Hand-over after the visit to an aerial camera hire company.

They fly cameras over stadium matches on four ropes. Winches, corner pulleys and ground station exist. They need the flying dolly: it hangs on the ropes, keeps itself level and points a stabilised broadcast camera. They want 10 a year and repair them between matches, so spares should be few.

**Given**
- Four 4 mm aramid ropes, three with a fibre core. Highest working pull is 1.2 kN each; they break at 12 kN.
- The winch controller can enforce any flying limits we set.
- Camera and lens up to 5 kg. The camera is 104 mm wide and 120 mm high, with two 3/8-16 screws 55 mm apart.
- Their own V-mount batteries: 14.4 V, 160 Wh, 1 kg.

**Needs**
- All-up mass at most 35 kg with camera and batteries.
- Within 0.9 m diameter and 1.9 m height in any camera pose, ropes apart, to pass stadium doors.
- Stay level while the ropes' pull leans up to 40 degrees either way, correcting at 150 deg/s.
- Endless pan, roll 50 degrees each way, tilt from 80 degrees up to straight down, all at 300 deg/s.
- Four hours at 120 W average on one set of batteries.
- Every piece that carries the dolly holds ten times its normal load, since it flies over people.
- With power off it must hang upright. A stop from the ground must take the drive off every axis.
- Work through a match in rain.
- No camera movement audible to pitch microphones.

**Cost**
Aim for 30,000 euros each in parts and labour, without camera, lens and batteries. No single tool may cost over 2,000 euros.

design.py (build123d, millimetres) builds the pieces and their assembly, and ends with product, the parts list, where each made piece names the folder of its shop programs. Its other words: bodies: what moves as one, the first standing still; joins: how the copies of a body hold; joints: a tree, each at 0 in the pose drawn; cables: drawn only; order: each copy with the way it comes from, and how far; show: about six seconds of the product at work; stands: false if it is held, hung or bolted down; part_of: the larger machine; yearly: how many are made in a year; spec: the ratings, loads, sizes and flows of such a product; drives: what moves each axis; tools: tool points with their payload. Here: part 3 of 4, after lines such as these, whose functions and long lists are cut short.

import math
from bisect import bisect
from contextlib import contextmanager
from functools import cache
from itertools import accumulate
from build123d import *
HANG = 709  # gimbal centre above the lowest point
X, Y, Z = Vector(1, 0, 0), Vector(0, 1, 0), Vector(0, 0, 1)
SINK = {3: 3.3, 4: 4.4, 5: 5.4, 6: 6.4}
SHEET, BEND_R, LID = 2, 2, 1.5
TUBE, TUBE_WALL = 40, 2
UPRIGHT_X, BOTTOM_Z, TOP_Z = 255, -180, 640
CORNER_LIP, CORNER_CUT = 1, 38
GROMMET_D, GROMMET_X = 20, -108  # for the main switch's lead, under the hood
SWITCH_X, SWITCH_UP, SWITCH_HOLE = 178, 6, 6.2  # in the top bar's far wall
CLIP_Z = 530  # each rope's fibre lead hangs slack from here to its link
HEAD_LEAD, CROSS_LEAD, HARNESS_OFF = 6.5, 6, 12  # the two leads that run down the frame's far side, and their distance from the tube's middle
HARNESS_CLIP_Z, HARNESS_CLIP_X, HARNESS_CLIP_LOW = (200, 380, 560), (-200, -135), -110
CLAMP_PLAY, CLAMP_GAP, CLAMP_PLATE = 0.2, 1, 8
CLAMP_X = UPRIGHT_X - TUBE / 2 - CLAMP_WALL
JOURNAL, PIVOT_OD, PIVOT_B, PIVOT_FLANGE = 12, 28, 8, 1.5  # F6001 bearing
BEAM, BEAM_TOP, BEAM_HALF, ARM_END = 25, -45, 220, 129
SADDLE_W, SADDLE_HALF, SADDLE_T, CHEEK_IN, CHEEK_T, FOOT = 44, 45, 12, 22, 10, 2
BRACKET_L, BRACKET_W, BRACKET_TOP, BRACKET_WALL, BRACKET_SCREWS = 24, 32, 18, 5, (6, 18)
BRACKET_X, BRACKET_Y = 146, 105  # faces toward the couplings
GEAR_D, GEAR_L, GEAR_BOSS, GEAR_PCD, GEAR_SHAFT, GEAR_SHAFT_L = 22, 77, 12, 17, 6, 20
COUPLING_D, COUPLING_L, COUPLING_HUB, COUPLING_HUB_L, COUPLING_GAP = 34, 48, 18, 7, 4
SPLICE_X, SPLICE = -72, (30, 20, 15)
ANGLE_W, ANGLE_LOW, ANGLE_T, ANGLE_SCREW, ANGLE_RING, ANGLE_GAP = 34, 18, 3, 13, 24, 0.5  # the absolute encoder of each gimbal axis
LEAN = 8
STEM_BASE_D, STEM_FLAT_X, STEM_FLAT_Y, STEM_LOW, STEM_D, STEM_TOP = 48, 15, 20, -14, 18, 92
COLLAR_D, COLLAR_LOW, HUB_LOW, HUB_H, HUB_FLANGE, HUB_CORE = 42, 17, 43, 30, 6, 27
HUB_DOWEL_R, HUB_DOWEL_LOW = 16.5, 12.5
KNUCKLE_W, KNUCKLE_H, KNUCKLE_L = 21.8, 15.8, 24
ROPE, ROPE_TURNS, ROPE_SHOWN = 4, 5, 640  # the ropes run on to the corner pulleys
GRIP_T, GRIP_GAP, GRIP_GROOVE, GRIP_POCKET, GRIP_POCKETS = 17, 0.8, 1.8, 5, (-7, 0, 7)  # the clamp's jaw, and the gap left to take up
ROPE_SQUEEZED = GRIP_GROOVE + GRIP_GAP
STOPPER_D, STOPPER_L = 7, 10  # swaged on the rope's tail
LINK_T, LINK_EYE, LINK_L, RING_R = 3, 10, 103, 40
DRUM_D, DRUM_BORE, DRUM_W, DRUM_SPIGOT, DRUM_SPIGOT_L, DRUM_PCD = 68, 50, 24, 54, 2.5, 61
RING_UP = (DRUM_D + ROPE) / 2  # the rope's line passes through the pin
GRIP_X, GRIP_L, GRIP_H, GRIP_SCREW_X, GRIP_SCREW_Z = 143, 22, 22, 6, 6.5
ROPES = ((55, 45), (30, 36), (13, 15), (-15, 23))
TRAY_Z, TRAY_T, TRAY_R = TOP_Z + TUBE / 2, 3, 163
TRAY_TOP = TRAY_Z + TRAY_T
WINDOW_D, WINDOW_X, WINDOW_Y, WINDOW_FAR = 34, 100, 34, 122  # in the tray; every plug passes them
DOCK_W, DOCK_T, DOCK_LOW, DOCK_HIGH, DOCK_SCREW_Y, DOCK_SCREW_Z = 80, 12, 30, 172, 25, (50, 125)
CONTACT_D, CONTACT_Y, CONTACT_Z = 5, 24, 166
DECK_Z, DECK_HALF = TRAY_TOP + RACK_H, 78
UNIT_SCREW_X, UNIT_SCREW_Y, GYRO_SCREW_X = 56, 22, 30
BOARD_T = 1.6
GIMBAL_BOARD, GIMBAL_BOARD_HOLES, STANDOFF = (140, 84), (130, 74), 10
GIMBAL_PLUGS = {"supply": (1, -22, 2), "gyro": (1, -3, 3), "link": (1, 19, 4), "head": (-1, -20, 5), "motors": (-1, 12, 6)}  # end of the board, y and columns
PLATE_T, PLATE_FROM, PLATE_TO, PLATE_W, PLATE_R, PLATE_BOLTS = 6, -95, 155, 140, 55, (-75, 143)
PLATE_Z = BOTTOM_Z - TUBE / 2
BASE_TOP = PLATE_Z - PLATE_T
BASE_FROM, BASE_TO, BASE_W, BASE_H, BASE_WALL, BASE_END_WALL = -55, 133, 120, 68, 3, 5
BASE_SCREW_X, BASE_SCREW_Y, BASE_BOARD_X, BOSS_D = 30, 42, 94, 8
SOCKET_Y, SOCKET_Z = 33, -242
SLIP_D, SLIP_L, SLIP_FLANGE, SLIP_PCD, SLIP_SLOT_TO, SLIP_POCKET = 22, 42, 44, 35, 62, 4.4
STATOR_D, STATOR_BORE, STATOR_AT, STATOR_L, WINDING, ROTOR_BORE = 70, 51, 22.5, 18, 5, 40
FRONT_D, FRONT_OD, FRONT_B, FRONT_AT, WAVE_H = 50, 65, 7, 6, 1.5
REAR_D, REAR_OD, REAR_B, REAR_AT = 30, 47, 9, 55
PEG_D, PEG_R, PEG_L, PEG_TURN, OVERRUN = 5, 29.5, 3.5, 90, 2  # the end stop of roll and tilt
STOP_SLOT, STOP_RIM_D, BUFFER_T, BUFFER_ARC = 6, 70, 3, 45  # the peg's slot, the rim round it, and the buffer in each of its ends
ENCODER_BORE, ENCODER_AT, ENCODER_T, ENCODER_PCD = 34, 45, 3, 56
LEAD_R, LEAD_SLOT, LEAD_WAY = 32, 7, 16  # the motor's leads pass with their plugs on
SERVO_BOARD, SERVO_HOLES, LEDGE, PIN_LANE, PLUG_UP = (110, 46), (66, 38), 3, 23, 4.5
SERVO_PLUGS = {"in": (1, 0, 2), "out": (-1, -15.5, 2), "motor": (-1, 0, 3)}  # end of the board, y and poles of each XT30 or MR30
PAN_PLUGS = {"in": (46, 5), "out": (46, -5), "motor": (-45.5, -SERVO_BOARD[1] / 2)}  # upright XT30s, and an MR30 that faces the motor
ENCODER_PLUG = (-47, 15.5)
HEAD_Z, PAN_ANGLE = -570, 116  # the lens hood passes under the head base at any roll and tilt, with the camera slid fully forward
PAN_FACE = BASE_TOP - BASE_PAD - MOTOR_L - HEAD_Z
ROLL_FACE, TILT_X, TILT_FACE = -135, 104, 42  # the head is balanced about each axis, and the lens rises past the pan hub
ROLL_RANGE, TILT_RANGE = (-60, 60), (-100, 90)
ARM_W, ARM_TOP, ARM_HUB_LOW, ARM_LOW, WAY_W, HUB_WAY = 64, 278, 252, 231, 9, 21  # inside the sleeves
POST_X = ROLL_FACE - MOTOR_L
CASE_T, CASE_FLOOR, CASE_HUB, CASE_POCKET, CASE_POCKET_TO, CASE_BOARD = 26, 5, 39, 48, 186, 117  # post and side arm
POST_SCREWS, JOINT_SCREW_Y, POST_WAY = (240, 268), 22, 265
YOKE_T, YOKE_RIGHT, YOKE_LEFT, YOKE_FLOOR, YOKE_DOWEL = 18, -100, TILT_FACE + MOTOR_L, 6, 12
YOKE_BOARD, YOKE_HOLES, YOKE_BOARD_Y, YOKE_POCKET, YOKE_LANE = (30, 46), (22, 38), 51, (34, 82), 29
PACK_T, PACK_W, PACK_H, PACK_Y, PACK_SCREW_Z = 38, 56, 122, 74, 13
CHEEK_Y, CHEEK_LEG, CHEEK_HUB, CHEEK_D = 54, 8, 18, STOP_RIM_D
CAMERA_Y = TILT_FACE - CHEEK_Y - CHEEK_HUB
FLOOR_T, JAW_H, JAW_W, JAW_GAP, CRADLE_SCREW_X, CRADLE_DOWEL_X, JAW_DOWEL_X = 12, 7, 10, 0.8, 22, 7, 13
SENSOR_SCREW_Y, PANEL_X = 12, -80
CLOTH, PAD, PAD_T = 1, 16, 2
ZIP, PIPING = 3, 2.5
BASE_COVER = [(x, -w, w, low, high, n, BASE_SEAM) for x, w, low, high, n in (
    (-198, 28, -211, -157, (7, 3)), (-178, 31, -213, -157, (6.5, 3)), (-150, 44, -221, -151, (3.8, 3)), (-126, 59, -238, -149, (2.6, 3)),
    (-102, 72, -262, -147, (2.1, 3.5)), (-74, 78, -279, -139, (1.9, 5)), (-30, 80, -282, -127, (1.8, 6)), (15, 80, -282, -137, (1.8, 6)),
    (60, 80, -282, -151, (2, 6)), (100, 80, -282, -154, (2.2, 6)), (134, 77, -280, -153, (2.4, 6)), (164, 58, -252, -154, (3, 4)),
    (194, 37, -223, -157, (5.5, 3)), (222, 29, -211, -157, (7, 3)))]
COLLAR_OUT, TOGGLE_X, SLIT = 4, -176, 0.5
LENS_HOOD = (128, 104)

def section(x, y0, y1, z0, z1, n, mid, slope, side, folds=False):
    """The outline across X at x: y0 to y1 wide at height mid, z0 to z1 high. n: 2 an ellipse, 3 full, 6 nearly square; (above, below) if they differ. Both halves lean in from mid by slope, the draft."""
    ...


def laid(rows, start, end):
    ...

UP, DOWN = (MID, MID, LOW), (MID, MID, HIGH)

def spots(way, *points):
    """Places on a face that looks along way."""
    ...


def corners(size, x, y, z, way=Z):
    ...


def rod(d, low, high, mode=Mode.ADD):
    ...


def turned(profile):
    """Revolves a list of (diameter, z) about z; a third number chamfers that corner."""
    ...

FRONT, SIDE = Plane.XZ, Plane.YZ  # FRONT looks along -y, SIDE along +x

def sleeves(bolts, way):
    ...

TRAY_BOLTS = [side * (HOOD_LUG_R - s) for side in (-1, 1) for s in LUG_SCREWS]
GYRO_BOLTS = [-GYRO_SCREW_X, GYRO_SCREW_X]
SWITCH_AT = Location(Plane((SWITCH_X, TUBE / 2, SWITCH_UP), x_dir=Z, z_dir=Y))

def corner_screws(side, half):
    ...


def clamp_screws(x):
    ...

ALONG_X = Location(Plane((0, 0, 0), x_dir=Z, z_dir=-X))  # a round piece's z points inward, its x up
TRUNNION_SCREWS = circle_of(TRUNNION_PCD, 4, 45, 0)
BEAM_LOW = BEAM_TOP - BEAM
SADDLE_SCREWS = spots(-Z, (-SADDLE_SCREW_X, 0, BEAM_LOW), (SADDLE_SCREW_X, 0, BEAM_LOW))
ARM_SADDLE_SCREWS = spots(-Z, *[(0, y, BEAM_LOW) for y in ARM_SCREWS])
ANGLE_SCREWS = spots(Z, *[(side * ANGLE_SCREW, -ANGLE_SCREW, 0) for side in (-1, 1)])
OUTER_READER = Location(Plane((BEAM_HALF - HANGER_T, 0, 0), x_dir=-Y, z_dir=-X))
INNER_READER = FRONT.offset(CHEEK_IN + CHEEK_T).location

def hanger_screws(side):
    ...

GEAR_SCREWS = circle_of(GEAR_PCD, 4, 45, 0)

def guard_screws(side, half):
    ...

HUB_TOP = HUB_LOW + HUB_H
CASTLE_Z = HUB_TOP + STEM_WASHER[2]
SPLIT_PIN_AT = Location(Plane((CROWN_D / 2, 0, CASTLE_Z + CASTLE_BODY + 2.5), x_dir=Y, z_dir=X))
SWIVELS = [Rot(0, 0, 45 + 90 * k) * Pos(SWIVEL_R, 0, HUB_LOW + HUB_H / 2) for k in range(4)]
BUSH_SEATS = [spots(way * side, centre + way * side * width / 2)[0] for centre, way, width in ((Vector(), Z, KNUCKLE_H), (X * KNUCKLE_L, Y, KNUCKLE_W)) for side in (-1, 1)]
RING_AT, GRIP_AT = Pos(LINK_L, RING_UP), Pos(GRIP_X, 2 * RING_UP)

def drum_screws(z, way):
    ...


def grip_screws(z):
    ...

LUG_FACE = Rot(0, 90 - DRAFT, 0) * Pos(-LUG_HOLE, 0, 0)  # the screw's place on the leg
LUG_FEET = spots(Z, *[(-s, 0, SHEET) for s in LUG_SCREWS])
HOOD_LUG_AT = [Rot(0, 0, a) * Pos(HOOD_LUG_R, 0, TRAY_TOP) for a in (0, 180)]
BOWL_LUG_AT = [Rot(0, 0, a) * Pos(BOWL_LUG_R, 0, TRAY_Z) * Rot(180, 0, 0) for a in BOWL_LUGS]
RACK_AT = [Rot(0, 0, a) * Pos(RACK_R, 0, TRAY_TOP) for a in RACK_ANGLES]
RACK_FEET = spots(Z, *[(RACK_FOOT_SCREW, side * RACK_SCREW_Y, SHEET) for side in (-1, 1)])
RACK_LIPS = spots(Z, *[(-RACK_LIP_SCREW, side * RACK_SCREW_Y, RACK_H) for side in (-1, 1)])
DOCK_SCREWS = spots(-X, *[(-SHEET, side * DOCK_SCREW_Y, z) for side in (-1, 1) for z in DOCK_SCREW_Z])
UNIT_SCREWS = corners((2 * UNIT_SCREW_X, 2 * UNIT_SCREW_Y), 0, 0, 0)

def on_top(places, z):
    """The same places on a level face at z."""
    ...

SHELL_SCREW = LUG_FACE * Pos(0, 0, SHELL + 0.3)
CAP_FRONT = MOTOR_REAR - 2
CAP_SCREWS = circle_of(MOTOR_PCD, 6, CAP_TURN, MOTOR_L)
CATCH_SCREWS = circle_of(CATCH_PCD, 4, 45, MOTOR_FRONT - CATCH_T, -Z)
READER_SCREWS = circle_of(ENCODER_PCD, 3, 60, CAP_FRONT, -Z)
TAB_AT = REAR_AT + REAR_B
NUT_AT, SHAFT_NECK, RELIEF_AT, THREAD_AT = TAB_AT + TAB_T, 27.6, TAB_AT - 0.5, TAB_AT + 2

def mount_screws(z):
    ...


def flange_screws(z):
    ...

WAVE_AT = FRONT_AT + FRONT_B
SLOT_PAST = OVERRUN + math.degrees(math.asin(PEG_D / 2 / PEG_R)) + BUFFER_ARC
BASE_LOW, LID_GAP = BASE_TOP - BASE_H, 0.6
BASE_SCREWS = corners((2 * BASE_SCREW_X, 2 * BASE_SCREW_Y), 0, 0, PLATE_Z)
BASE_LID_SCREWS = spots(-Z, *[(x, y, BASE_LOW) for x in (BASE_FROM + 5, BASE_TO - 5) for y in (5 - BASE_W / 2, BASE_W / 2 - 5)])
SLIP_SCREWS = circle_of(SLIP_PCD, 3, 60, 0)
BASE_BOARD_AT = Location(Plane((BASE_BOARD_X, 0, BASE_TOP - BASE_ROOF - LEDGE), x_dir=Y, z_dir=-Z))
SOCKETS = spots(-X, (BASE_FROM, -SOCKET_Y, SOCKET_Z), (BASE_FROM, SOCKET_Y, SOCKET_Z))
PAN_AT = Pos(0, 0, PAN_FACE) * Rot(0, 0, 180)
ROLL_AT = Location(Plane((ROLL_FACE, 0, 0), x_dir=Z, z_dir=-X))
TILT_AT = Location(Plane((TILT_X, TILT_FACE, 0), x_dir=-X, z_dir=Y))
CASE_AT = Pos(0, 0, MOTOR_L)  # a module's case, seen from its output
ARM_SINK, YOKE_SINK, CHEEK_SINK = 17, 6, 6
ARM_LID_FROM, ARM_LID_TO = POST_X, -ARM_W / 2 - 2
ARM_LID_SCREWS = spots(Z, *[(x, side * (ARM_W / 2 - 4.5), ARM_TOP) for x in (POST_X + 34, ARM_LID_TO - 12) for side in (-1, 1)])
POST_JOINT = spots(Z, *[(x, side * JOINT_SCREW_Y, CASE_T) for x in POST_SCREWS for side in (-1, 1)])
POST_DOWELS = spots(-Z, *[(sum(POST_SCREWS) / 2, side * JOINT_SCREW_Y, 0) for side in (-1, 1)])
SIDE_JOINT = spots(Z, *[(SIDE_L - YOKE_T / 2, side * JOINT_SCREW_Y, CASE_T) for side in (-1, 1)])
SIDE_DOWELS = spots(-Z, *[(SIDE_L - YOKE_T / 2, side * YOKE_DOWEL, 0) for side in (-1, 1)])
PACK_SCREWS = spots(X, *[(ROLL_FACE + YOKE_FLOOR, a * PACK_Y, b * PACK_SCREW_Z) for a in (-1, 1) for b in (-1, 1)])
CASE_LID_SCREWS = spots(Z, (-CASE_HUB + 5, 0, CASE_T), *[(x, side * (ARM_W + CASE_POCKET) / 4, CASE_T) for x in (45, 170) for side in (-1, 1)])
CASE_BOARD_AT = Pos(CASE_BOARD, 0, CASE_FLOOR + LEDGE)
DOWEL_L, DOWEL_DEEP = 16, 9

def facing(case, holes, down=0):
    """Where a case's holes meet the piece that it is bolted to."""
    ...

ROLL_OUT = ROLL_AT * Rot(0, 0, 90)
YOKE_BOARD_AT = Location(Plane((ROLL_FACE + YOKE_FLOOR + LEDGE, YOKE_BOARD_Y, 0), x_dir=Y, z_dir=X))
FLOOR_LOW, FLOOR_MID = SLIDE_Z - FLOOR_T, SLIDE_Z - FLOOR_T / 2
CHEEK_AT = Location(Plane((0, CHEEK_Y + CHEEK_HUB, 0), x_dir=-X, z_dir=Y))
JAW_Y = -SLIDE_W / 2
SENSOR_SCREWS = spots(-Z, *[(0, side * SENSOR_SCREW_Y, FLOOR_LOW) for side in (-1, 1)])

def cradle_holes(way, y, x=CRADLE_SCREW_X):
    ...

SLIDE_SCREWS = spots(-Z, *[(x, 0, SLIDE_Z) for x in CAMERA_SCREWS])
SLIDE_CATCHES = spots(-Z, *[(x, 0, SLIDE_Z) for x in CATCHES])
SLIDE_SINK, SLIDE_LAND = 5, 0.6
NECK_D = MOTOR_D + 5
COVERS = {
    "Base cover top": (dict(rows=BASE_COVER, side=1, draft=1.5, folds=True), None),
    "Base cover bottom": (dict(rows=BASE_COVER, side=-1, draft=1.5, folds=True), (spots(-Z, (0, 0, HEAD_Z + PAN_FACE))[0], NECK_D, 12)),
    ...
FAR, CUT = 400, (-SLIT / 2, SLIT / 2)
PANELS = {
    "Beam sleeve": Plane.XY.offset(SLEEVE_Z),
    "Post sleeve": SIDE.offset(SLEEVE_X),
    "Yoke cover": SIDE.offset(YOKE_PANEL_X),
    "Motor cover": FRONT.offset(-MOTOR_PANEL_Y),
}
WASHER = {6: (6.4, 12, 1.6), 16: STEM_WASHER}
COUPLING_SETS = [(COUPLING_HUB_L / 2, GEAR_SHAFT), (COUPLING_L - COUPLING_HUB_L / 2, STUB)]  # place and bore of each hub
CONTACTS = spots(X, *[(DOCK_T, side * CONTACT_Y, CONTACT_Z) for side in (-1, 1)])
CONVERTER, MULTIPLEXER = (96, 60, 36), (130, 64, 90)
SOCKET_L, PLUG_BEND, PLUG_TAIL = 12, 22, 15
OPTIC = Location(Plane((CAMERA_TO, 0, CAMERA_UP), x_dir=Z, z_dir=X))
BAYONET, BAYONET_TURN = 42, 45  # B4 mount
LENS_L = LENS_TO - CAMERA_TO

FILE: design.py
LENS_DRIVES = [Rot(0, 0, turn) * Pos(45, 0, 62) for turn in (140, 180, 220)]


@cache
def make_lens():
    """Along z from its flange; x is up. Zoom, focus and iris drives lie under the barrel."""
    hood = LENS_L - 45
    with BuildPart() as lens:
        turned([(32, -8), (BAYONET, -8), (BAYONET, 0), (62, 0), (62, 22), (74, 22, 2), (74, 42), (70, 42), (70, 48), (82, 48, 2), (82, 96), (78, 96), (78, 104),
                (88, 104, 2), (88, 165), (95, 165, 2), (95, hood), (78, hood), (56, 90), (32, 20)])
        with BuildSketch(Plane.XY.offset(hood)):
            RectangleRounded(LENS_HOOD[1] - 6, LENS_HOOD[0] - 24, 30)
        with BuildSketch(Plane.XY.offset(LENS_L)):
            RectangleRounded(LENS_HOOD[1], LENS_HOOD[0], 24)
        loft()
        with BuildSketch(Plane.XY.offset(hood + 4)):
            RectangleRounded(LENS_HOOD[1] - 11, LENS_HOOD[0] - 28, 28)
        with BuildSketch(Plane.XY.offset(LENS_L)):
            RectangleRounded(LENS_HOOD[1] - 5, LENS_HOOD[0] - 5, 22)
        loft(mode=Mode.SUBTRACT)
        rod(78, hood, hood + 1, Mode.SUBTRACT)
        rod(84, hood + 1, hood + 3, Mode.SUBTRACT)  # the front element's cell
        rod(81, hood + 3, hood + 4, Mode.SUBTRACT)
        with Locations((0, 0, -8)), PolarLocations(BAYONET / 2, 3):
            Box(4, 12, 3, align=UP)
        with Locations(*LENS_DRIVES):
            Cylinder(11, 70, align=UP)
    return lens.part


@cache
def make_lens_front():
    with BuildPart() as glass:
        with BuildSketch(FRONT):
            with BuildLine():
                Polyline((0, 12), (0, 0), (42, 0), (42, 2), (40, 2))
                RadiusArc((40, 2), (0, 12), -85)
            make_face()
        revolve(axis=Axis.Z)
    return glass.part


# ---------------------------------------------------------------- layout, in the order of assembly
# Screws without a lock nut are fixed with medium threadlocker, but for those of the rope clamps and the balancing slides.
places, bodies, joins, open_steps = {}, {"frame": []}, [], [[]]
G = Pos(0, 0, HANG)


def point(at, p=(0, 0, 0)):
    return [round(v, 3) for v in (at * Pos(*p)).position]


def heading(at, way=Z):
    return [round(v, 6) for v in (at * Pos(*way)).position - at.position]


def copy(piece, link, at):
    places.setdefault(piece, []).append(at)
    name = f"{piece}-{len(places[piece])}"
    bodies.setdefault(link, []).append(name)
    return name


def step(names, at, way, travel, **more):
    open_steps[-1].append({"put": names, **({"from": heading(at, way), "travel": travel} if way else {}), **more})


def fit(piece, link, at, way=None, travel=60, to=None, by=None):
    """One piece, which comes from way in its own coordinates."""
    name = copy(piece, link, at)
    step([name], at, way, travel)
    if to:
        joins.append([name, to, by])
    return name


def fit_unit(parts, at, way, travel=40):
    names = [copy(piece, link, at) for piece, link in parts]
    step(names, at, way, travel)
    return names


def fasten(piece, link, at, holes, sink=0, to=None, by=None, way=Z):
    """Screws, nuts or pins that come from one side."""
    names = [copy(piece, link, at * hole * Pos(0, 0, -sink)) for hole in holes]
    tail = piece.rpartition("x")[2]
    step(names, at * holes[0], way, (int(tail) if tail.isdigit() else 12) + max(sink, 0) + 4)
    joins.extend([name, to, by] for name in names if to)
    return names


def behind(holes, depth):
    """The far mouths of through holes."""
    return [at * Pos(0, 0, -depth) * Rot(180, 0, 0) for at in holes]


@contextmanager
def aside(name, at, way, travel, **more):
    """Built on the bench, then put in as one."""
    open_steps.append([])
    yield
    steps = open_steps.pop()
    open_steps[-1].append({"group": name, "steps": steps})
    step(["@" + name], at, way, travel, **more)


def pivot_bearing(at, housing, fixed, moving):
    outer, inner = fit_unit([("Pivot bearing outer", fixed), ("Pivot bearing inner", moving)], at, -Z, 12)
    joins.append([outer, housing, "press"])
    return inner


def angle_reader(at):
    fit("Angle reader", "cross", at, Z, 15)
    fasten("Cap screw M2.5x8", "cross", at, ANGLE_SCREWS, -ANGLE_T)


def angle_ring(at, link, shaft):
    """It turns with the axis itself, so the angle is known at power-up and after a coupling has slipped."""
    fit("Angle ring", link, at * Pos(0, 0, ANGLE_T + ANGLE_GAP), Z, 35, shaft, "glue")


def level_drive(name, at, beam, driven, spin):
    """Coupling, gear motor, bracket and guard; at is the bracket's face, and spin turns what the motor drives."""
    face = at * Pos(BRACKET_WALL, 0, 0) * ALONG_X
    coupling = face * Pos(0, 0, BRACKET_WALL + COUPLING_GAP) * Rot(0, 0, spin)
    fit("Coupling", driven, coupling, -Z, 20)
    with aside(name, at, None, 0, path=[heading(at, X * 14), [0, 0, 80]]):
        fit("Motor bracket", "cross", at)
        unit = [copy("Level motor", "cross", face), copy("Level motor shaft", driven, face * Rot(0, 0, spin))]
        step(unit, at, X, 50)
        fasten("Cap screw M2.5x8", "cross", at * ALONG_X, GEAR_SCREWS)
        fit("Motor guard", "cross", at * Rot(90, 0, 0), Y, 40)
        for side in (-1, 1):
            fasten("Button screw M3x6", "cross", at, guard_screws(side, BRACKET_W / 2 + SHEET))
    fasten("Cap screw M4x30", "cross", at, spots(-Z, *[(s, 0, BEAM_LOW) for s in BRACKET_SCREWS]), SINK[4])
    fasten("Set screw M4x5", driven, coupling, spots(X, *[(bore / 2 - 0.5 + 5, 0, z) for z, bore in COUPLING_SETS]))
    return unit


def motor_module(name, at, fixed, moving, spin=0):
    """Builds one direct drive; spin is the angle at which its shaft stands."""
    out = at * Rot(0, 0, spin)
    housing = fit("Motor housing", fixed, at)
    stator, windings = fit_unit([("Stator", fixed), ("Windings", fixed)], at * Pos(0, 0, STATOR_AT), Z, 45)
    joins.append([stator, housing, "glue"])
    with aside(name + " cap", at, Z, 30):
        cap = fit("Motor cap", fixed, at)
        outer = fit_unit([("Rear bearing outer", fixed), ("Rear bearing inner", moving)], at * Pos(0, 0, REAR_AT), Z, 20)[0]
        joins.append([outer, cap, "press"])
        fit("Encoder reader", fixed, at * Pos(0, 0, CAP_FRONT - ENCODER_T), -Z, 10)
        fasten("Cap screw M2.5x8", fixed, at, READER_SCREWS, -ENCODER_T)
    fasten("Cap screw M3x16", fixed, at, CAP_SCREWS, SINK[3])
    fit("Wave spring", fixed, at * Pos(0, 0, WAVE_AT), -Z, 20)
    with aside(name + " rotor", at, -Z, 80):  # it slides in on a mandrel through its bore, which keeps the magnets off the stator
        shaft = fit("Motor shaft", moving, out)
        inner = fit_unit([("Front bearing outer", fixed), ("Front bearing inner", moving)], at * Pos(0, 0, FRONT_AT), Z, 70)[1]
        joins.append([inner, shaft, "press"])
        rotor = fit("Rotor", moving, out * Pos(0, 0, STATOR_AT), Z, 60, shaft, "glue")
        fit("Encoder ring", moving, out * Pos(0, 0, ENCODER_AT), Z, 30, shaft, "glue")
    fit("Tab washer", moving, out * Pos(0, 0, TAB_AT), Z, 12)
    fit("Shaft nut", moving, out * Pos(0, 0, NUT_AT), Z, 12)  # 25 N m, and the tab is bent in
    fit("Catch ring", fixed, at, -Z, 10)
    fasten("Flat screw M3x10", fixed, at, CATCH_SCREWS)
    return shaft, [stator, rotor]


def stop_buffers(link, at, span, holder):
    """One in each end of a stop slot; the second lies on its other face."""
    floor = at * Rot(0, 0, PEG_TURN) * Pos(0, 0, -PEG_L)
    fit("Stop buffer", link, floor * Rot(0, 0, span[0] - SLOT_PAST), Z, 10, holder, "glue")
    fit("Stop buffer", link, floor * Rot(0, 0, span[1] + SLOT_PAST) * Pos(0, 0, BUFFER_T) * Rot(180, 0, 0), -Z, 10, holder, "glue")


def screwed_board(piece, at, link, holes=SERVO_HOLES):
    fit(piece, link, at, Z, 70)
    fasten("Button screw M3x8", link, at, corners(holes, 0, 0, BOARD_T))


def arm_case(name, piece, at, fixed, moving, spin):
    """A hollow arm with its motor module and servo board."""
    case_at = at * CASE_AT
    arm = fit(piece, fixed, case_at)
    with aside(name + " module", at, -Z, 20):
        drive = motor_module(name, at, fixed, moving, spin)[1]
    fasten("Cap screw M4x12", fixed, case_at, mount_screws(CASE_T), CASE_T - CASE_FLOOR)
    screwed_board("Servo board", case_at * CASE_BOARD_AT, fixed)
    return arm, drive


def case_lid_on(piece, at, link):
    fit(piece, link, at * CASE_AT * Pos(0, 0, CASE_T), Z, 10)
    fasten("Button screw M3x8", link, at * CASE_AT, CASE_LID_SCREWS, -LID)


def pads(link, at, holes, on):
    """Self-adhesive hook tape, which takes the loop tape sewn into a cover."""
    return fasten("Cover pad", link, at, holes, to=on, by="glue")


def sewn(cloth, *to):
    joins.extend([cloth, other, "sew"] for other in to)


# gimbal
HUB = G * Rot(0, -LEAN, 0)
HALVES = [G, G * Rot(0, 0, 180)]
cross_beam = fit("Cross beam", "cross", G)
with aside("pivot", G, Z, 20):
    saddle = fit("Saddle", "cross", G)
    rings = [pivot_bearing(G * spots(Y * side, (0, side * (CHEEK_IN - PIVOT_FLANGE), 0))[0], saddle, "cross", "hub") for side in (-1, 1)]
    angle_reader(G * INNER_READER)
fasten("Cap screw M6x40", "cross", G, SADDLE_SCREWS, SINK[6])
saddle_top = behind(SADDLE_SCREWS, BEAM + SADDLE_T)
fasten("Washer M6", "cross", G, saddle_top)
fasten("Nut M6", "cross", G, saddle_top, -WASHER[6][2])
stem = fit("Stem", "hub", HUB, Z, 50)
for side in (-1, 1):
    shim = copy("Shim", "hub", G * spots(Y * side, (0, side * STEM_FLAT_Y, 0))[0])
    step([shim], G, X, 40)
pivot = fit("Pivot shaft", "hub", HUB * Location(Plane((0, 0, 0), x_dir=Z, z_dir=Y)), Z, 120)
joins.extend([ring, pivot, "glue"] for ring in rings)
fasten("Dowel 4x28", "hub", HUB, spots(X, (-14, 0, 0)), to=stem, by="press")
angle_ring(G * INNER_READER, "hub", pivot)
level_motors = {"outer": [], "inner": []}
for k, half in enumerate(HALVES):
    arm = fit("Cross arm", "cross", half, -Z, 20)
    fasten("Cap screw M5x30", "cross", half, ARM_SADDLE_SCREWS, SINK[5])
    level_motors["inner"] += level_drive(f"inner drive {k + 1}", half * Rot(0, 0, 90) * Pos(BRACKET_Y, 0, 0), arm, "hub", LEAN * (1 - 2 * k))
    with aside(f"hanger {k + 1}", half, Z, 30):
        hanger = fit("Hanger", "cross", half)
        pivot_bearing(half * Pos(BEAM_HALF + PIVOT_FLANGE, 0, 0) * ALONG_X, hanger, "cross", "frame")
        if k:
            angle_reader(half * OUTER_READER)
    for side in (-1, 1):
        fasten("Button screw M5x16", "cross", half, hanger_screws(side))
    clamp_at = half * Pos(CLAMP_X, 0, 0)
    with aside(f"clamp {k + 1}", half, X, 45):
        fit("Clamp", "frame", clamp_at)
        trunnion = fit("Trunnion", "frame", clamp_at * ALONG_X, Z, 10)
        fasten("Flat screw M3x10", "frame", clamp_at * ALONG_X, TRUNNION_SCREWS)
    if k:
        angle_ring(half * OUTER_READER, "frame", trunnion)
    level_motors["outer"] += level_drive(f"outer drive {k + 1}", half * Pos(BRACKET_X, 0, 0) * Rot(0, 0, 180), cross_beam, "frame", 0)
fit("Splice box", "cross", G * Pos(SPLICE_X, 0, BEAM_TOP), Y, 30, cross_beam, "glue")

# rope hub and links
fasten("Dowel 4x35", "hub", HUB, spots(Z, (0, HUB_DOWEL_R, HUB_DOWEL_LOW)), to=stem, by="press")
fit("Collar", "hub", HUB, Z, 80)
KNUCKLES = [HUB * at * Rot(0, 0, swivel) for at, (swivel, lift) in zip(SWIVELS, ROPES)]
LINKS = [at * Pos(KNUCKLE_L, 0, 0) * Rot(0, -lift, 0) * Rot(90, 0, 0) for at, (swivel, lift) in zip(KNUCKLES, ROPES)]


def pin_through(at, link):
    """A shoulder screw along z, with washer and nut."""
    seat_at = at * Pos(0, 0, -HUB_H / 2)
    fit("Shoulder screw", link, seat_at, Z, 45)
    fit("Washer M6", link, seat_at * Rot(180, 0, 0), Z, 12)
    fit("Nut M6", link, seat_at * Rot(180, 0, 0) * Pos(0, 0, WASHER[6][2]), Z, 11)


with aside("spider", HUB, Z, 60):
    fit("Rope hub", "hub", HUB)
    for k, (knuckle, at) in enumerate(zip(KNUCKLES, LINKS), 1):
        with aside(f"rope end {k}", knuckle, X, 30):
            fit("Rope drum", f"link {k}", at * RING_AT)
            fit("Link plate", f"link {k}", at * Pos(0, 0, (DRUM_W + LINK_T) / 2), Z, 10)
            fit("Link plate", f"link {k}", at * Pos(0, 0, -(DRUM_W + LINK_T) / 2), -Z, 10)
            for side in (-1, 1):
                fasten("Button screw M3x10", f"link {k}", at, drum_screws(side * (DRUM_W / 2 + LINK_T), Z * side))
            fit("Rope clamp", f"link {k}", at * GRIP_AT * Pos(0, 0, DRUM_W / 2 - GRIP_GAP), X, 30)
            fasten("Button screw M4x30", f"link {k}", at * GRIP_AT, grip_screws(DRUM_W / 2 + LINK_T))  # their tips stand in the far plate
            with aside(f"knuckle {k}", knuckle, -X, 50):
                bushed = fit("Knuckle", f"knuckle {k}", knuckle)
                for bush in BUSH_SEATS:
                    fit("Pin bush", f"knuckle {k}", knuckle * bush, Z, 10, bushed, "press")
            pin_through(at if k % 2 else at * Rot(180, 0, 0), f"link {k}")
        pin_through(HUB * SWIVELS[k - 1], "hub")
fit("Washer M16", "hub", HUB * Pos(0, 0, HUB_TOP), Z, 25)
fit("Castle nut", "hub", HUB * Pos(0, 0, CASTLE_Z), Z, 25)  # 40 N m, and on to the next slot
fit("Split pin", "hub", HUB * SPLIT_PIN_AT, Z, 36)

# frame
uprights = []
for half in HALVES:
    at = half * Pos(UPRIGHT_X, 0, 0)
    uprights.append(fit("Upright", "frame", at, X, 50))
    plate = fit("Clamp plate", "frame", at * Pos(TUBE / 2, 0, 0), X, 10, uprights[-1], "clamp")
    fasten("Button screw M5x20", "frame", at * Pos(TUBE / 2, 0, 0), clamp_screws(CLAMP_PLATE))
bars = {}
SWITCH = G * Pos(0, 0, TOP_Z) * SWITCH_AT
for piece, z, flip, bolts, m in (("Bottom bar", BOTTOM_Z, 180, PLATE_BOLTS, 6), ("Top bar", TOP_Z, 0, TRAY_BOLTS + GYRO_BOLTS, 5)):
    ends = [half * Pos(UPRIGHT_X - TUBE / 2, 0, z) * Rot(flip, 0, 0) * Pos(0, 0, -TUBE / 2) for half in HALVES]
    with aside(piece.lower(), ends[0], Z, 60):
        bars[piece] = fit(piece, "frame", G * Pos(0, 0, z))
        if piece == "Top bar":
            step([copy("Main switch", "frame", SWITCH)], G, None, 0, path=[[0, -17, 0], [70, 0, 0]])
            fit("Switch nut", "frame", SWITCH, Z, 20)
        fasten(f"Tube spacer M{m}", "frame", G * Pos(0, 0, z) * Rot(flip, 0, 0), sleeves(bolts, Z), TUBE - TUBE_WALL)
        for at in ends:
            fit("Corner", "frame", at, X, 55)
    for at in ends:
        for side in (-1, 1):
            fasten("Button screw M5x8", "frame", at, corner_screws(side, TUBE / 2))
for upright, x in zip(uprights, (UPRIGHT_X, -UPRIGHT_X)):
    fasten("Lead clip", "frame", G, [Location(Plane((x, TUBE / 2, CLIP_Z), x_dir=Z, z_dir=Y))], to=upright, by="glue")
upright_clips = [(-side * HARNESS_OFF, z) for side in (-1, 1) for z in HARNESS_CLIP_Z] + [(-HARNESS_OFF, HARNESS_CLIP_LOW)]
fasten("Harness clip", "frame", G, [Location(Plane((x - UPRIGHT_X, TUBE / 2, z), x_dir=Z, z_dir=Y)) for x, z in upright_clips], to=uprights[1], by="glue")
fasten("Harness clip", "frame", G, [Location(Plane((x, TUBE / 2, TOP_Z + side * HARNESS_OFF), x_dir=X, z_dir=Y)) for x in HARNESS_CLIP_X for side in (-1, 1)], to=bars["Top bar"], by="glue")

# top unit
fit("Grommet", "frame", G * Pos(GROMMET_X, 0, TRAY_Z), Z, 8)
with aside("tray", G, Z, 20):
    tray = fit("Tray", "frame", G * Pos(0, 0, TRAY_Z))
    fasten("Clinch nut", "frame", G, behind(on_top([post * at for post in RACK_AT for at in RACK_FEET], TRAY_Z), 0), to=tray, by="press")
    board_holes = corners(GIMBAL_BOARD_HOLES, 0, 0, TRAY_TOP)
    fasten("Standoff", "frame", G, board_holes)
    fasten("Button screw M3x8", "frame", G, behind(board_holes, TRAY_T))
    for k, at in enumerate(BOWL_LUG_AT, 1):
        with aside(f"bowl lug {k}", G, -Z, 20):
            lug = fit("Lug", "frame", G * at)
            fasten("Clinch nut", "frame", G * at, behind([LUG_FACE], SHEET), to=lug, by="press")
        fasten("Button screw M5x12", "frame", G * at, behind(LUG_FEET, SHEET + TRAY_T))
        fasten("Nut M5", "frame", G * at, LUG_FEET)
for k, at in enumerate(HOOD_LUG_AT, 1):
    with aside(f"hood lug {k}", G, Z, 20):
        lug = fit("Lug", "frame", G * at)
        fasten("Clinch nut", "frame", G * at, behind([LUG_FACE], SHEET), to=lug, by="press")
    fasten("Cap screw M5x55", "frame", G * at, LUG_FEET)
    fasten("Nut M5", "frame", G * at, behind(LUG_FEET, SHEET + TRAY_T + TUBE))
fit("Gyro unit", "frame", G * Pos(0, 0, TRAY_Z - TUBE), -Z, 20)
fasten("Cap screw M5x50", "frame", G, spots(Z, *[(x, 0, TRAY_TOP) for x in GYRO_BOLTS]))
GIMBAL_BOARD_Z = TRAY_TOP + STANDOFF
fit("Gimbal board", "frame", G * Pos(0, 0, GIMBAL_BOARD_Z), Z, 20)
fasten("Button screw M3x6", "frame", G, corners(GIMBAL_BOARD_HOLES, 0, 0, GIMBAL_BOARD_Z + BOARD_T))
docks = []
for k, at in enumerate(RACK_AT, 1):
    with aside(f"battery post {k}", G, Z, 20):
        post = fit("Battery post", "frame", G * at)
        fasten("Clinch nut", "frame", G * at, behind(RACK_LIPS, SHEET), to=post, by="press")
        docks.append(copy("Battery dock", "frame", G * at))
        poles = [copy("Dock contact", "frame", G * at * pole) for pole in CONTACTS]
        step([docks[-1], *poles], G * at, X, 30)
        joins.extend([pole, docks[-1], "press"] for pole in poles)
        fasten("Button screw M3x8", "frame", G * at, DOCK_SCREWS)
    fasten("Button screw M4x8", "frame", G * at, RACK_FEET)

with aside("deck", G, Z, 110):
    fit("Deck", "frame", G * Pos(0, 0, DECK_Z))
    fit("Fibre multiplexer", "frame", G * Pos(0, 0, DECK_Z), -Z, 10)
    fit("Converter", "frame", G * Pos(0, 0, DECK_Z + SHEET), Z, 10)
    fasten("Button screw M4x10", "frame", G, on_top(UNIT_SCREWS, DECK_Z + 2 * SHEET))
fasten("Button screw M4x8", "frame", G, on_top([post * at for post in RACK_AT for at in RACK_LIPS], DECK_Z + SHEET))
for dock, at in zip(docks, RACK_AT):
    fit("Battery", "frame", G * at, Z, 170, dock, "snap")
fit("Bowl", "frame", G, -Z, 120)
for at in BOWL_LUG_AT:
    fasten("Button screw M4x8", "frame", G * at, [SHELL_SCREW])
fit("Hood", "frame", G, Z, 260)
for at in HOOD_LUG_AT:
    fasten("Button screw M4x8", "frame", G * at, [SHELL_SCREW])

# head base
HEAD = G * Pos(0, 0, HEAD_Z) * Rot(0, 0, PAN_ANGLE)
PAN_MODULE = G * Pos(0, 0, HEAD_Z + PAN_FACE)
fit("Head plate", "frame", G * Pos(0, 0, BASE_TOP), -Z, 10)
plate_bolts = spots(Z, *[(x, 0, PLATE_Z + TUBE) for x in PLATE_BOLTS])
fasten("Button screw M6x55", "frame", G, plate_bolts)
fasten("Nut M6", "frame", G, behind(plate_bolts, TUBE + PLATE_T))
with aside("head base", G, -Z, 30):
    fit("Head base", "frame", G)
    for at in SOCKETS:
        fit("Socket", "frame", G * at, Z, 20)
        fit("Socket nut", "frame", G * behind([at], BASE_END_WALL)[0], Z, 10)
    with aside("pan module", G, -Z, 80):
        pan_shaft, pan_drive = motor_module("pan", PAN_MODULE, "frame", "pan arm", PAN_ANGLE)
    fasten("Cap screw M4x16", "frame", G, mount_screws(BASE_TOP), SINK[4])
    slip = fit_unit([("Slip ring stator", "frame"), ("Slip ring rotor", "pan arm")], G * Pos(0, 0, BASE_TOP), Z, 60)
    joins.append([slip[1], pan_shaft, "press"])
    fasten("Button screw M3x6", "frame", G * Pos(0, 0, BASE_TOP + 2.5), SLIP_SCREWS)
    screwed_board("Pan board", G * BASE_BOARD_AT, "frame")
    fit("Base lid", "frame", G * Pos(0, 0, BASE_LOW - LID), -Z, 20)
    fit("Base lid", "frame", G * Pos(0, 0, BASE_LOW) * Rot(180, 0, 0), Z, 20)
    fasten("Button screw M3x8", "frame", G, BASE_LID_SCREWS, -LID)
fasten("Washer M6", "frame", G, BASE_SCREWS)
fasten("Cap screw M6x16", "frame", G, BASE_SCREWS, -WASHER[6][2])
PLUGS = [Location(Plane(at.position, x_dir=-Y, z_dir=-X)) for at in SOCKETS]
for at in PLUGS:
    fit("Plug", "frame", G * at, Z, 12)
held = pads("frame", G, spots(Z, (BASE_COVER[0][0] + PAD / 2, 0, PLATE_Z + TUBE), (BASE_COVER[-1][0] - PAD / 2, 0, PLATE_Z + TUBE)), bars["Bottom bar"])
top = copy("Base cover top", "frame", G)
step([top], G, None, 0, path=[[0, 0, 48], [0, -200, 0]])
bottom = fit("Base cover bottom", "frame", G, -Z, 90)
sewn(top, bottom, *held)
TOGGLE_AT = G * Pos(TOGGLE_X, 0, BASE_COVER[1][3] - 4)
fit("Cord lock", "frame", TOGGLE_AT, -Z, 10)

# pan arm
with aside("pan arm", G, -Z, 20):
    beam = fit("Arm beam", "pan arm", HEAD)
    fasten("Dowel 4x16", "pan arm", HEAD, facing(ROLL_AT, POST_DOWELS, DOWEL_L / 2), to=beam, by="press")
    with aside("post", HEAD, -X, 20):
        post, roll_drive = arm_case("roll", "Arm post", HEAD * ROLL_AT, "pan arm", "yoke", 90)
    fasten("Cap screw M6x35", "pan arm", HEAD * ROLL_AT * CASE_AT, POST_JOINT, SINK[6])
    case_lid_on("Post lid", HEAD * ROLL_AT, "pan arm")
    lid = fit("Beam lid", "pan arm", HEAD * Pos(0, 0, ARM_TOP), Z, 10)
    fasten("Button screw M3x8", "pan arm", HEAD, ARM_LID_SCREWS, -LID)
    held = pads("pan arm", HEAD, spots(Z, (POST_X + 20, 0, ARM_TOP + LID), (ARM_LID_TO - 14, 0, ARM_TOP + LID)), lid)
    beam_panel = fit("Beam panel", "pan arm", HEAD * PANELS["Beam sleeve"].location, Z, 10)
    sewn(beam_panel, *held)
fasten("Cap screw M4x25", "pan arm", HEAD * PAN_AT, flange_screws(ARM_HUB_LOW - PAN_FACE), ARM_SINK)
held = pads("pan arm", HEAD, spots(X, (POST_X, 0, 60), (POST_X, 0, 185)), post)
post_panel = fit("Post panel", "pan arm", HEAD * PANELS["Post sleeve"].location, Z, 80)
sewn(post_panel, *held, fit("Post sleeve", "pan arm", HEAD, -X, 50))
sewn(beam_panel, fit("Beam sleeve", "pan arm", HEAD, -Z, 70))

# yoke
with aside("yoke", HEAD, X, 70):
    yoke = fit("Yoke bar", "yoke", HEAD)
    stop_buffers("yoke", HEAD * ROLL_AT, ROLL_RANGE, yoke)
    for side in (-1, 1):
        fit("Head pack", "yoke", HEAD * Pos(ROLL_FACE, side * PACK_Y, 0), -X, 10)
    fasten("Cap screw M4x12", "yoke", HEAD, PACK_SCREWS)
    screwed_board("Yoke board", HEAD * YOKE_BOARD_AT, "yoke", YOKE_HOLES)
    fasten("Dowel 4x16", "yoke", HEAD, facing(TILT_AT, SIDE_DOWELS, DOWEL_L / 2), to=yoke, by="press")
    with aside("side arm", HEAD, Y, 20):
        tilt_drive = arm_case("tilt", "Side arm", HEAD * TILT_AT, "yoke", "camera", 0)[1]
    fasten("Cap screw M6x35", "yoke", HEAD * TILT_AT * CASE_AT, SIDE_JOINT, SINK[6])
    case_lid_on("Side lid", HEAD * TILT_AT, "yoke")
    held = pads("yoke", HEAD, spots(X, *[(ROLL_FACE + YOKE_T, side * (PACK_Y + 17), 14) for side in (-1, 1)]), yoke)
    yoke_cover = fit("Yoke cover", "yoke", HEAD, -X, 80)
fasten("Cap screw M4x20", "yoke", HEAD * ROLL_OUT, flange_screws(-YOKE_T), YOKE_SINK)
yoke_panel = fit("Yoke panel", "yoke", HEAD * PANELS["Yoke cover"].location, -X, 280)
motor_panel = fit("Motor panel", "yoke", HEAD * PANELS["Motor cover"].location, Z, 20)
motor_cover = fit("Motor cover", "yoke", HEAD, Y, 130)
sewn(yoke_panel, *held, yoke_cover, motor_panel, motor_cover)
sewn(motor_cover, motor_panel)

# cradle and camera
CRADLE = HEAD * Pos(TILT_X, CAMERA_Y, 0)
with aside("cradle", CRADLE, -Y, 20):
    floor = fit("Cradle floor", "camera", CRADLE)
    for dowels in (cradle_holes(Y, CHEEK_Y, CRADLE_DOWEL_X), cradle_holes(-Y, JAW_Y + JAW_GAP, JAW_DOWEL_X)):
        fasten("Dowel 5x16", "camera", CRADLE, dowels, DOWEL_L / 2, floor, "press")
    cheek = fit("Cradle cheek", "camera", CRADLE, Y, 15)
    stop_buffers("camera", CRADLE * CHEEK_AT, TILT_RANGE, cheek)
    fasten("Cap screw M4x16", "camera", CRADLE, cradle_holes(Y, CHEEK_Y + CHEEK_LEG), SINK[4])
    fit("Tilt sensor", "camera", CRADLE * Pos(0, 0, FLOOR_LOW), -Z, 10)
    fasten("Button screw M3x12", "camera", CRADLE, SENSOR_SCREWS, -7)
    held = pads("camera", CRADLE, spots(Y, *[(x, CHEEK_Y + CHEEK_LEG, -44) for x in (-16, 16)]), cheek)
    left = fit("Camera cover left", "camera", CRADLE, Y, 130)
fasten("Cap screw M4x20", "camera", CRADLE * CHEEK_AT, flange_screws(-CHEEK_HUB), CHEEK_SINK)
with aside("camera", CRADLE, -Y, 130):
    fit("Camera", "camera", CRADLE)
    mount = CRADLE * OPTIC
    step([copy("Lens", "camera", mount), copy("Lens front", "camera", mount * Pos(0, 0, LENS_L - 44))], mount, Z, 15,
         turn={"at": point(mount), "axis": heading(mount), "angle": BAYONET_TURN})
    fit("Camera slide", "camera", CRADLE, -Z, 10)
    fasten("Camera screw", "camera", CRADLE, SLIDE_SCREWS, SLIDE_SINK)
    fasten("Cap screw M4x8", "camera", CRADLE, SLIDE_CATCHES)
fit("Slide jaw", "camera", CRADLE, -Y, 15)
fasten("Cap screw M4x20", "camera", CRADLE, cradle_holes(-Y, JAW_Y - JAW_W))
sewn(left, *held, fit("Camera cover right", "camera", CRADLE, -Y, 80))


def copies(piece, shape):
    return [at * shape for at in places[piece]]


# ---------------------------------------------------------------- ropes and leads
def on(link, at, *points):
    return [(link, (at * Pos(*p)).position) for p in points]


def laid_in(d, *legs):
    """Straight runs, with bends of three diameters' radius between them."""
    way = [p for leg in legs for p in leg]
    through = [(*way[0], way[1][1] - way[0][1])]
    for (_, a), (link, b), (_, c) in zip(way, way[1:], way[2:]):
        into, out = (b - a).normalized(), (c - b).normalized()
        reach = 3 * d * math.tan(math.radians(into.get_angle(out)) / 2)
        through += [(link, b - into * reach, into), (link, b + out * reach, out)] if reach > 0.2 else [(link, b, into)]
    return through + [(*way[-1], way[-1][1] - way[-2][1])]


def hanging(before, legs, after):
    """A free loop between two laid runs."""
    way = [before[-1][:2], *legs, *[p[:2] for p in after[:1]]]
    loop = [(link, b, (b - a).normalized() + (c - b).normalized()) for (_, a), (link, b), (_, c) in zip(way, way[1:], way[2:])]
    return before + loop + after


def cable(d, finish, through):
    return {"d": d, "finish": finish, "through": [[link, [round(v, 2) for v in p], [round(v, 4) for v in way.normalized()]] for link, p, way in through]}


def lead(d, *legs, finish="black rubber"):
    return cable(d, finish, laid_in(d, *legs))


def fixed(*points):
    return on("frame", G, *points)


ROPE_WHITE, FIBRE_WHITE, FIBRE_YELLOW = "#cfcabd fabric", "#d9d6cf plastic", "#e3cf3a plastic"
POWER, BUS, SIGNAL, PHASES, THIN, FIBRE = 4.5, 6, 4, 3.5, 2, 2.5  # lead diameters
COUPLER = ((-66, 62, 222), (-64, 58, 188))  # joins the camera's fibre to that of rope 1
WRAP_Z, TAIL_X = (ROPE_TURNS - 0.5) * ROPE / 2, GRIP_X + GRIP_L / 2 + STOPPER_L
GRIP_FROM, GRIP_Z = GRIP_X - GRIP_L / 2, (DRUM_W - ROPE_SQUEEZED) / 2


def rope(k):
    """From its pulley round the drum, which takes nine tenths of the pull even when wet, to the clamp."""
    link, at, count = f"link {k + 1}", LINKS[k], 8 * ROPE_TURNS - 4
    through = laid_in(ROPE, on(link, at, (ROPE_SHOWN, 0, -WRAP_Z), (LINK_L, 0, -WRAP_Z)))
    for i in range(1, count + 1):
        spot = at * RING_AT * Rot(0, 0, -45 * i) * Pos(0, -RING_UP, WRAP_Z * (2 * i / count - 1))
        through.append((link, spot.position, Vector(heading(spot, -X))))
    return cable(ROPE, ROPE_WHITE, through + laid_in(ROPE, on(link, at, (GRIP_FROM - 6, 2 * RING_UP, WRAP_Z), (GRIP_FROM - 1, 2 * RING_UP, GRIP_Z))))


def gripped(k):
    return lead(ROPE_SQUEEZED, on(f"link {k + 1}", LINKS[k], (GRIP_FROM - 1, 2 * RING_UP, GRIP_Z), (TAIL_X, 2 * RING_UP, GRIP_Z)), finish=ROPE_WHITE)


def stopper(k):
    """It would bear on jaw and plate, should the rope ever creep."""
    return lead(STOPPER_D, on(f"link {k + 1}", LINKS[k], (TAIL_X - STOPPER_L, 2 * RING_UP, GRIP_Z), (TAIL_X, 2 * RING_UP, GRIP_Z)), finish="aluminium")


def tail(k):
    return laid_in(FIBRE, on(f"link {k + 1}", LINKS[k], (TAIL_X, 2 * RING_UP, GRIP_Z), (TAIL_X + 4, 2 * RING_UP, GRIP_Z)))


def round_the_top(side, off, y):
    """Along the far side of an upright and the top bar, off their middle toward the outside, and across the corner's slope."""
    x, z, cut = side * (UPRIGHT_X + off), TOP_Z + off, CORNER_CUT / 2 + off
    return [(x, y, z - cut), (x - side * cut, y, z)] if off >= 0 else [(x, y, z)]


def to_multiplexer(side):
    """From its clip along the top bar, through the bowl's notch and a window of the tray."""
    y, x, z = TUBE / 2 + 4.5, side * (WINDOW_X + 4), DECK_Z - 60
    return laid_in(FIBRE, fixed((side * UPRIGHT_X, y, CLIP_Z - 8), *round_the_top(side, 0, y), (side * (WINDOW_X + 34), y, TOP_Z), (x, WINDOW_Y + 9, TOP_Z), (x, WINDOW_Y + 9, z),
                                (side * 85, 19, z), (side * MULTIPLEXER[0] / 2, 19, z)))


def board_plug(name, *reach):
    """A socket of the gimbal board, and points further out in line with it."""
    end, y, _ = GIMBAL_PLUGS[name]
    return fixed(*[(end * (GIMBAL_BOARD[0] / 2 + r), y, GIMBAL_BOARD_Z + PLUG_UP) for r in (0, *reach)])


HARNESS_Y, BOARD_LEAD = TUBE / 2 + 3.5, GIMBAL_BOARD_Z + PLUG_UP


def down_the_frame(off, *to_window):
    """From a window of the tray, out through the bowl's notch and down the left upright, in open clips."""
    return fixed(*to_window, (to_window[-1][0], HARNESS_Y, TOP_Z + off), *round_the_top(-1, off, HARNESS_Y)[::-1], (-UPRIGHT_X - off, HARNESS_Y, HARNESS_CLIP_Z[0] - 40))


def level_lead(at, *way):
    """From a gear motor's end cap to the splice box."""
    x = BRACKET_WALL + GEAR_L - 4
    return lead(3, on("cross", at, (x, 0, -10), (x, 0, -24)), on("cross", G, *way))


def motor_leads(at, link, phases, encoder, side):
    """Phases and encoder, sleeved against chafing, out through a module's cap and on their ways; the encoder's lead lies to one side."""
    return [lead(PHASES, on(link, at, (LEAD_R - 1, 0, STATOR_AT + STATOR_L + WINDING)), phases),
            lead(THIN, on(link, at, (LEAD_R - 2, side * 3.5, CAP_FRONT - ENCODER_T)), encoder)]


CASE_LEAD, CASE_OVER = CASE_BOARD_AT.position.Z + PLUG_UP, CASE_T - 3.5
CASE_IN, CASE_OUT = CASE_BOARD + SERVO_BOARD[0] / 2, CASE_BOARD - SERVO_BOARD[0] / 2


def case_motor(at, link):
    x, y = CASE_BOARD + ENCODER_PLUG[0], ENCODER_PLUG[1]
    return motor_leads(at, link, on(link, at * CASE_AT, (LEAD_R - 1, 0, CASE_LEAD), (CASE_OUT, 0, CASE_LEAD)),
                       on(link, at * CASE_AT, (LEAD_R - 2, 3.5, CASE_LEAD), (CASE_OUT - 6, y, CASE_OVER), (x, y, CASE_OVER), (x, y, CASE_LEAD + 2)), 1)


def case_entry(at, link, way, d):
    """Up through an arm's joint face and along its lane; the bus ends at the board's plug, the fibre passes by."""
    if d == BUS:
        return on(link, at * CASE_AT, (way + 1, -1.4, CASE_LEAD), (CASE_IN, 0, CASE_LEAD))
    return on(link, at * CASE_AT, (way, 3, CASE_OVER - 3), (CASE_IN + 10, 3, CASE_OVER))


def case_exit(at, link, d):
    """On to the hollow shaft, and down it."""
    out = SERVO_PLUGS["out"][1]
    if d == BUS:
        way = [(CASE_OUT, out, CASE_LEAD), (CASE_OUT - 12, out, CASE_LEAD), (26, -6, CASE_OVER), (-1.5, -4, CASE_OVER)]
    else:
        way = [(CASE_IN - 20, 5, CASE_OVER + 1), (24, 5, CASE_OVER + 1), (3, 4, CASE_OVER + 1)]
    return on(link, at * CASE_AT, *way, (*way[-1][:2], -10))


ROLL, TILT = HEAD * ROLL_AT, HEAD * TILT_AT
YOKE_LEAD, YOKE_OVER, CHEEK_LEAD = ROLL_FACE + YOKE_FLOOR + 3.5, ROLL_FACE + YOKE_T - 2.5, CHEEK_Y + 4
YOKE_PADS = [YOKE_BOARD_Y + side * YOKE_HOLES[0] / 2 for side in (-1, 1)]
PAN_LEAD = BASE_BOARD_AT.position.Z - PLUG_UP
PAN_IN, PAN_OUT, PAN_MOTOR, PAN_ENCODER = [(BASE_BOARD_X + y, x) for x, y in (*PAN_PLUGS.values(), ENCODER_PLUG)]
SLIP_LOW, SOCKET_IN = BASE_TOP - SLIP_L - 9 - HEAD_Z, BASE_FROM + SOCKET_L
SPLICE_Z, SPLICE_END, SPLICE_SIDE = BEAM_TOP + SPLICE[2] / 2, SPLICE[0] / 2, SPLICE[1] / 2
CONVERTER_Z = TRAY_TOP + CONTACT_Z


def dock_lead(contact, finish):
    """From one pole of a battery dock to the converter's side."""
    x, y, z = point(contact, (0, 0, -DOCK_T - 16))
    return lead(2.8, on("frame", G * contact, (0, 0, -DOCK_T)), fixed((x, y, z), (max(-44, min(x, 44)), math.copysign(CONVERTER[1] / 2, y), z)), finish=finish)


def to_camera(z):
    """Out of the tilt shaft and along the cheek's groove, with the shaft's length to twist in."""
    return on("camera", CRADLE, (2, CHEEK_Y + CHEEK_HUB + 12, z), (2, CHEEK_LEAD, z), (PANEL_X, CHEEK_LEAD, z))


def to_post(y, d):
    return on("pan arm", HEAD, (2, y, SLIP_LOW), (2, y, POST_WAY)) + case_entry(ROLL, "pan arm", POST_WAY, d)


def cover_rows(name):
    loft_ = COVERS[name][0]
    return laid(loft_["rows"], loft_.get("start"), loft_.get("end")), loft_.get("at", Plane.XY).location


def strand(d, finish, link, at, points):
    """A zip or a piped seam, which stands half out of the cloth."""
    way = on(link, at, *points)
    return cable(d, finish, [(link, p, way[min(k + 1, len(way) - 1)][1] - way[max(k - 1, 0)][1]) for k, (_, p) in enumerate(way)])


def rim_seams(name, link, at, d, finish):
    """Along both sides of a cover's rim."""
    rows, place = cover_rows(name)
    return [strand(d, finish, link, at * place, [(r[0], r[side], r[6]) for r in rows]) for side in (1, 2)]


def cross_seam(name, link, at, x, d, finish, half, past=-FAR):
    """Round the upper (0) or lower (1) half of a cover, at the station nearest to x, from a place across it."""
    (rows, place), loft_ = cover_rows(name), COVERS[name][0]
    row = min(rows, key=lambda r: abs(r[0] - x))
    edge = section(*row, math.tan(math.radians(loft_.get("draft", 0))), 1 - 2 * half, loft_.get("folds")).edges().sort_by(SortBy.LENGTH)[-1]
    return strand(d, finish, link, at * place, [p for k in range(33) if (p := edge @ (k / 32)).Y > past])


def keel_zip(name, link, at):
    """From the collar in a cover's end, along its underside."""
    rows = cover_rows(name)[0]
    return strand(ZIP, ZIP_BLACK, link, at, [(rows[0][0], 0, -NECK_D / 2), *[(r[0], 0, r[3]) for r in rows if r[3] < -NECK_D / 2 - ZIP]])


ZIP_BLACK, CLOTH_BLACK = "#1a1b1c plastic", "#262729 fabric"

# Leads
#   head lead and bus  2 x 1.5 mm2 for the supply, 3 x 0.14 for stop and CAN; XT30 (15 A, peak 30) and JST GH plugs; four slip ring ways for each pole
#   cross lead         12 x 0.14 mm2, spliced core to core to the four motors' and two angle readers' tails
# Rails and what hangs on them, inside frame, hood and head
#   14.4 V, 4 x 10 A  the four batteries -> dock leads -> converter, which the main switch turns on
#   24 V, 10 A        converter -> gimbal board -> 5 A fuse -> two stop relays in series -> four DRV8871 (limited to 1 A) -> cross lead -> four gear motors (0.8 A)
#   24 V, 10 A        gimbal board -> 10 A fuse -> head lead -> plug -> pan board -> slip ring -> roll board -> yoke board -> tilt board -> camera (1.7 A)
#   22.2 V, 2 x 15 A  the head packs join that rail on the yoke board, ahead of a 12 A fuse for each direction. Past 10 A the converter droops
#                     to their voltage, and they give the rest of the peaks through their ideal diodes; each recharges at 1 A from the rail
#   3 phases, 10 A    three BTN8982 half bridges and two shunts on each servo board and the pan board -> MR30 plug -> torque motor (3.5 A, peak 10 A at 19 V)
#   12 V, 8 A         converter -> fibre multiplexer; gimbal board -> gyro unit; the camera feeds the three lens drives
#   3.3 V, 1 A        each board's regulator -> its controller, and the encoders through their plugs
#   CAN               one line, with crystal clocks and 120 ohms at each end: gimbal board (short stubs to gyro unit and multiplexer), pan, roll and tilt boards,
#                     camera, tilt sensor
#   Stop              the ground station's stop button, or a lost fibre, opens the multiplexer's contact, and both relays drop. Either one cuts the gear motors'
#                     supply and grounds the stop core (fused at 0.2 A), which turns off the head's three bridges and its packs. No axis has a brake.
#   Fibre             two ropes -> white leads -> multiplexer; camera -> slip ring -> plug -> yellow lead -> rope 1
cables = [
    *[rope(k) for k in range(4)],
    *[gripped(k) for k in range(4)],
    *[stopper(k) for k in range(4)],
    # Behind each upright a fibre lead hangs in a bight, which pays out as hub and link swing away
    cable(FIBRE, FIBRE_WHITE, hanging(tail(3), on("hub", G, (85, -150, 212)) +
                                      fixed((115, -90, 192), (160, -35, 163), (205, 18, 148), (232, 32, 140), (238, 46, 108), (240, 74, 96), (244, 92, 124), (254, 78, 172),
                                            (282, 44, 220), (315, 26, 290), (325, 26, 360), (305, 26, 440), (265, 25, 495)), to_multiplexer(1))),
    cable(FIBRE, FIBRE_WHITE, hanging(tail(1), fixed((-195, 58, 185), (-225, 44, 162), (-250, 40, 136), (-258, 46, 70), (-264, 64, 18), (-272, 94, 6), (-277, 114, 36),
                                                     (-277, 98, 92), (-272, 52, 160), (-262, 40, 250), (-256, 30, 440)), to_multiplexer(-1))),
    cable(FIBRE, FIBRE_WHITE, hanging(tail(0), on("link 1", G, (-60, 135, 255), (-105, 125, 295), (-118, 118, 340), (-102, 110, 352), (-78, 90, 300)),
                                      laid_in(FIBRE, on("link 1", G, (-67, 64, 240), COUPLER[0])))),
    lead(12, on("link 1", G, *COUPLER), finish="#23617f plastic"),
    cable(FIBRE, FIBRE_WHITE, hanging(laid_in(FIBRE, on("link 4", LINKS[3], (110, 3, -16.5), (128, 2, -17))), on("link 4", LINKS[3], (153, -12, -22), (165, -31, -35), (147, -25, -28)),
                                      laid_in(FIBRE, on("link 4", LINKS[3], (126, -6, -18), (108, -1, -16.5))))),  # spare loop, taped at its end
    lead(5, on("link 4", G, (122, -165, 117), (150, -165, 120))),
    lead(5, on("link 4", G, (128, -165, 114), (135, -165, 98))),
    cable(FIBRE, FIBRE_YELLOW, hanging(laid_in(FIBRE, on("link 1", G, COUPLER[1], (-63, 56, 174))),
                                       on("hub", G, (-38, 10, 135), (-12, -55, 95), (32, -76, 42)) +
                                       fixed((85, -85, 5), (140, -95, -25), (175, -100, -80), (200, -100, -145), (195, -100, -195), (165, -100, -215), (135, -100, -200), (125, -100, -162),
                                             (142, -104, -130), (182, -104, -123), (218, -104, -147), (224, -106, -192), (192, -106, -230), (152, -108, -220), (137, -108, -190),
                                             (170, -108, -170), (212, -80, -174), (238, -42, -188)),
                                       laid_in(FIBRE, fixed((226, -23.5, -196), (190, -23.5, -198), (150, -45, -212), (132, -66, -222), (-40, -66, SOCKET_Z), (BASE_FROM - PLUG_BEND, -64, SOCKET_Z),
                                                            (BASE_FROM - PLUG_BEND, -SOCKET_Y - PLUG_TAIL, SOCKET_Z))))),
    lead(THIN, on("frame", TOGGLE_AT, (0, -20, 8), (0, -16, -10), (0, 16, -10), (0, 20, 8))),  # draw cord of the base cover
    # top unit
    *[dock_lead(at * pole, finish) for at in RACK_AT for pole, finish in zip(CONTACTS, ("black rubber", "#c0281e plastic"))],
    lead(3, on("frame", SWITCH, (0, 0, -16), (0, 0, -29)), fixed((GROMMET_X + 40, -9, TOP_Z + SWITCH_UP), (GROMMET_X + 22, 0, TOP_Z + SWITCH_UP), (GROMMET_X, 0, TOP_Z + SWITCH_UP),
                                                                 (GROMMET_X, 0, TRAY_TOP + 4), (GROMMET_X - 14, 0, TRAY_TOP + 24), (GROMMET_X - 14, 0, CONVERTER_Z), (-CONVERTER[0] / 2, 0, CONVERTER_Z))),
    lead(POWER, fixed((CONVERTER[0] / 2, -12, CONVERTER_Z), (98, -12, CONVERTER_Z)), board_plug("supply", 28)[::-1]),
    lead(3, fixed((CONVERTER[0] / 2, 12, CONVERTER_Z), (88, 12, CONVERTER_Z), (88, 19, DECK_Z - 30), (MULTIPLEXER[0] / 2, 19, DECK_Z - 30))),
    lead(SIGNAL, fixed((MULTIPLEXER[0] / 2, -19, DECK_Z - 60), (86, -19, DECK_Z - 60)), board_plug("link", 18)[::-1]),
    lead(SIGNAL, fixed((GYRO_SCREW_X + 10, -10, TOP_Z - 35), (70, -10, TOP_Z - 35), (WINDOW_X + 4, -WINDOW_Y, TOP_Z - 35), (WINDOW_X + 4, -WINDOW_Y, BOARD_LEAD)), board_plug("gyro", 34)[::-1]),
    # gimbal
    cable(CROSS_LEAD, "black rubber", hanging(laid_in(CROSS_LEAD, board_plug("motors"), down_the_frame(-HARNESS_OFF, (2 - WINDOW_X, GIMBAL_PLUGS["motors"][1], BOARD_LEAD), (6 - WINDOW_X, 31, TRAY_Z))),
                                              fixed((-230, 22, 124), (-215, 2, 94), (-203, -16, 55)) +
                                              on("cross", G, (-155, -24, 32), (-100, -28, 26), (-62, -30, -8), (-60, -28, -60), (-88, -24, -86), (-118, -24, -72), (-118, -16, -46)),
                                              laid_in(CROSS_LEAD, on("cross", G, (SPLICE_X - SPLICE_END - 8, 0, SPLICE_Z), (SPLICE_X - SPLICE_END, 0, SPLICE_Z))))),
    level_lead(G * Pos(-BRACKET_X, 0, 0), (BRACKET_WALL + GEAR_L - 4 - BRACKET_X, 0, BEAM_TOP + SPLICE[2])),
    level_lead(G * Pos(BRACKET_X, 0, 0) * Rot(0, 0, 180), (40, 14, -31), (-26, 14, -31), (-46, 5, SPLICE_Z), (SPLICE_X + SPLICE_END, 5, SPLICE_Z)),
    *[level_lead(G * Rot(0, 0, 90 * side) * Pos(BRACKET_Y, 0, 0), (-20, side * 150, -36), (-20, side * 65, SPLICE_Z), (SPLICE_X - 4, side * 40, SPLICE_Z), (SPLICE_X - 4, side * SPLICE_SIDE, SPLICE_Z))
      for side in (-1, 1)],
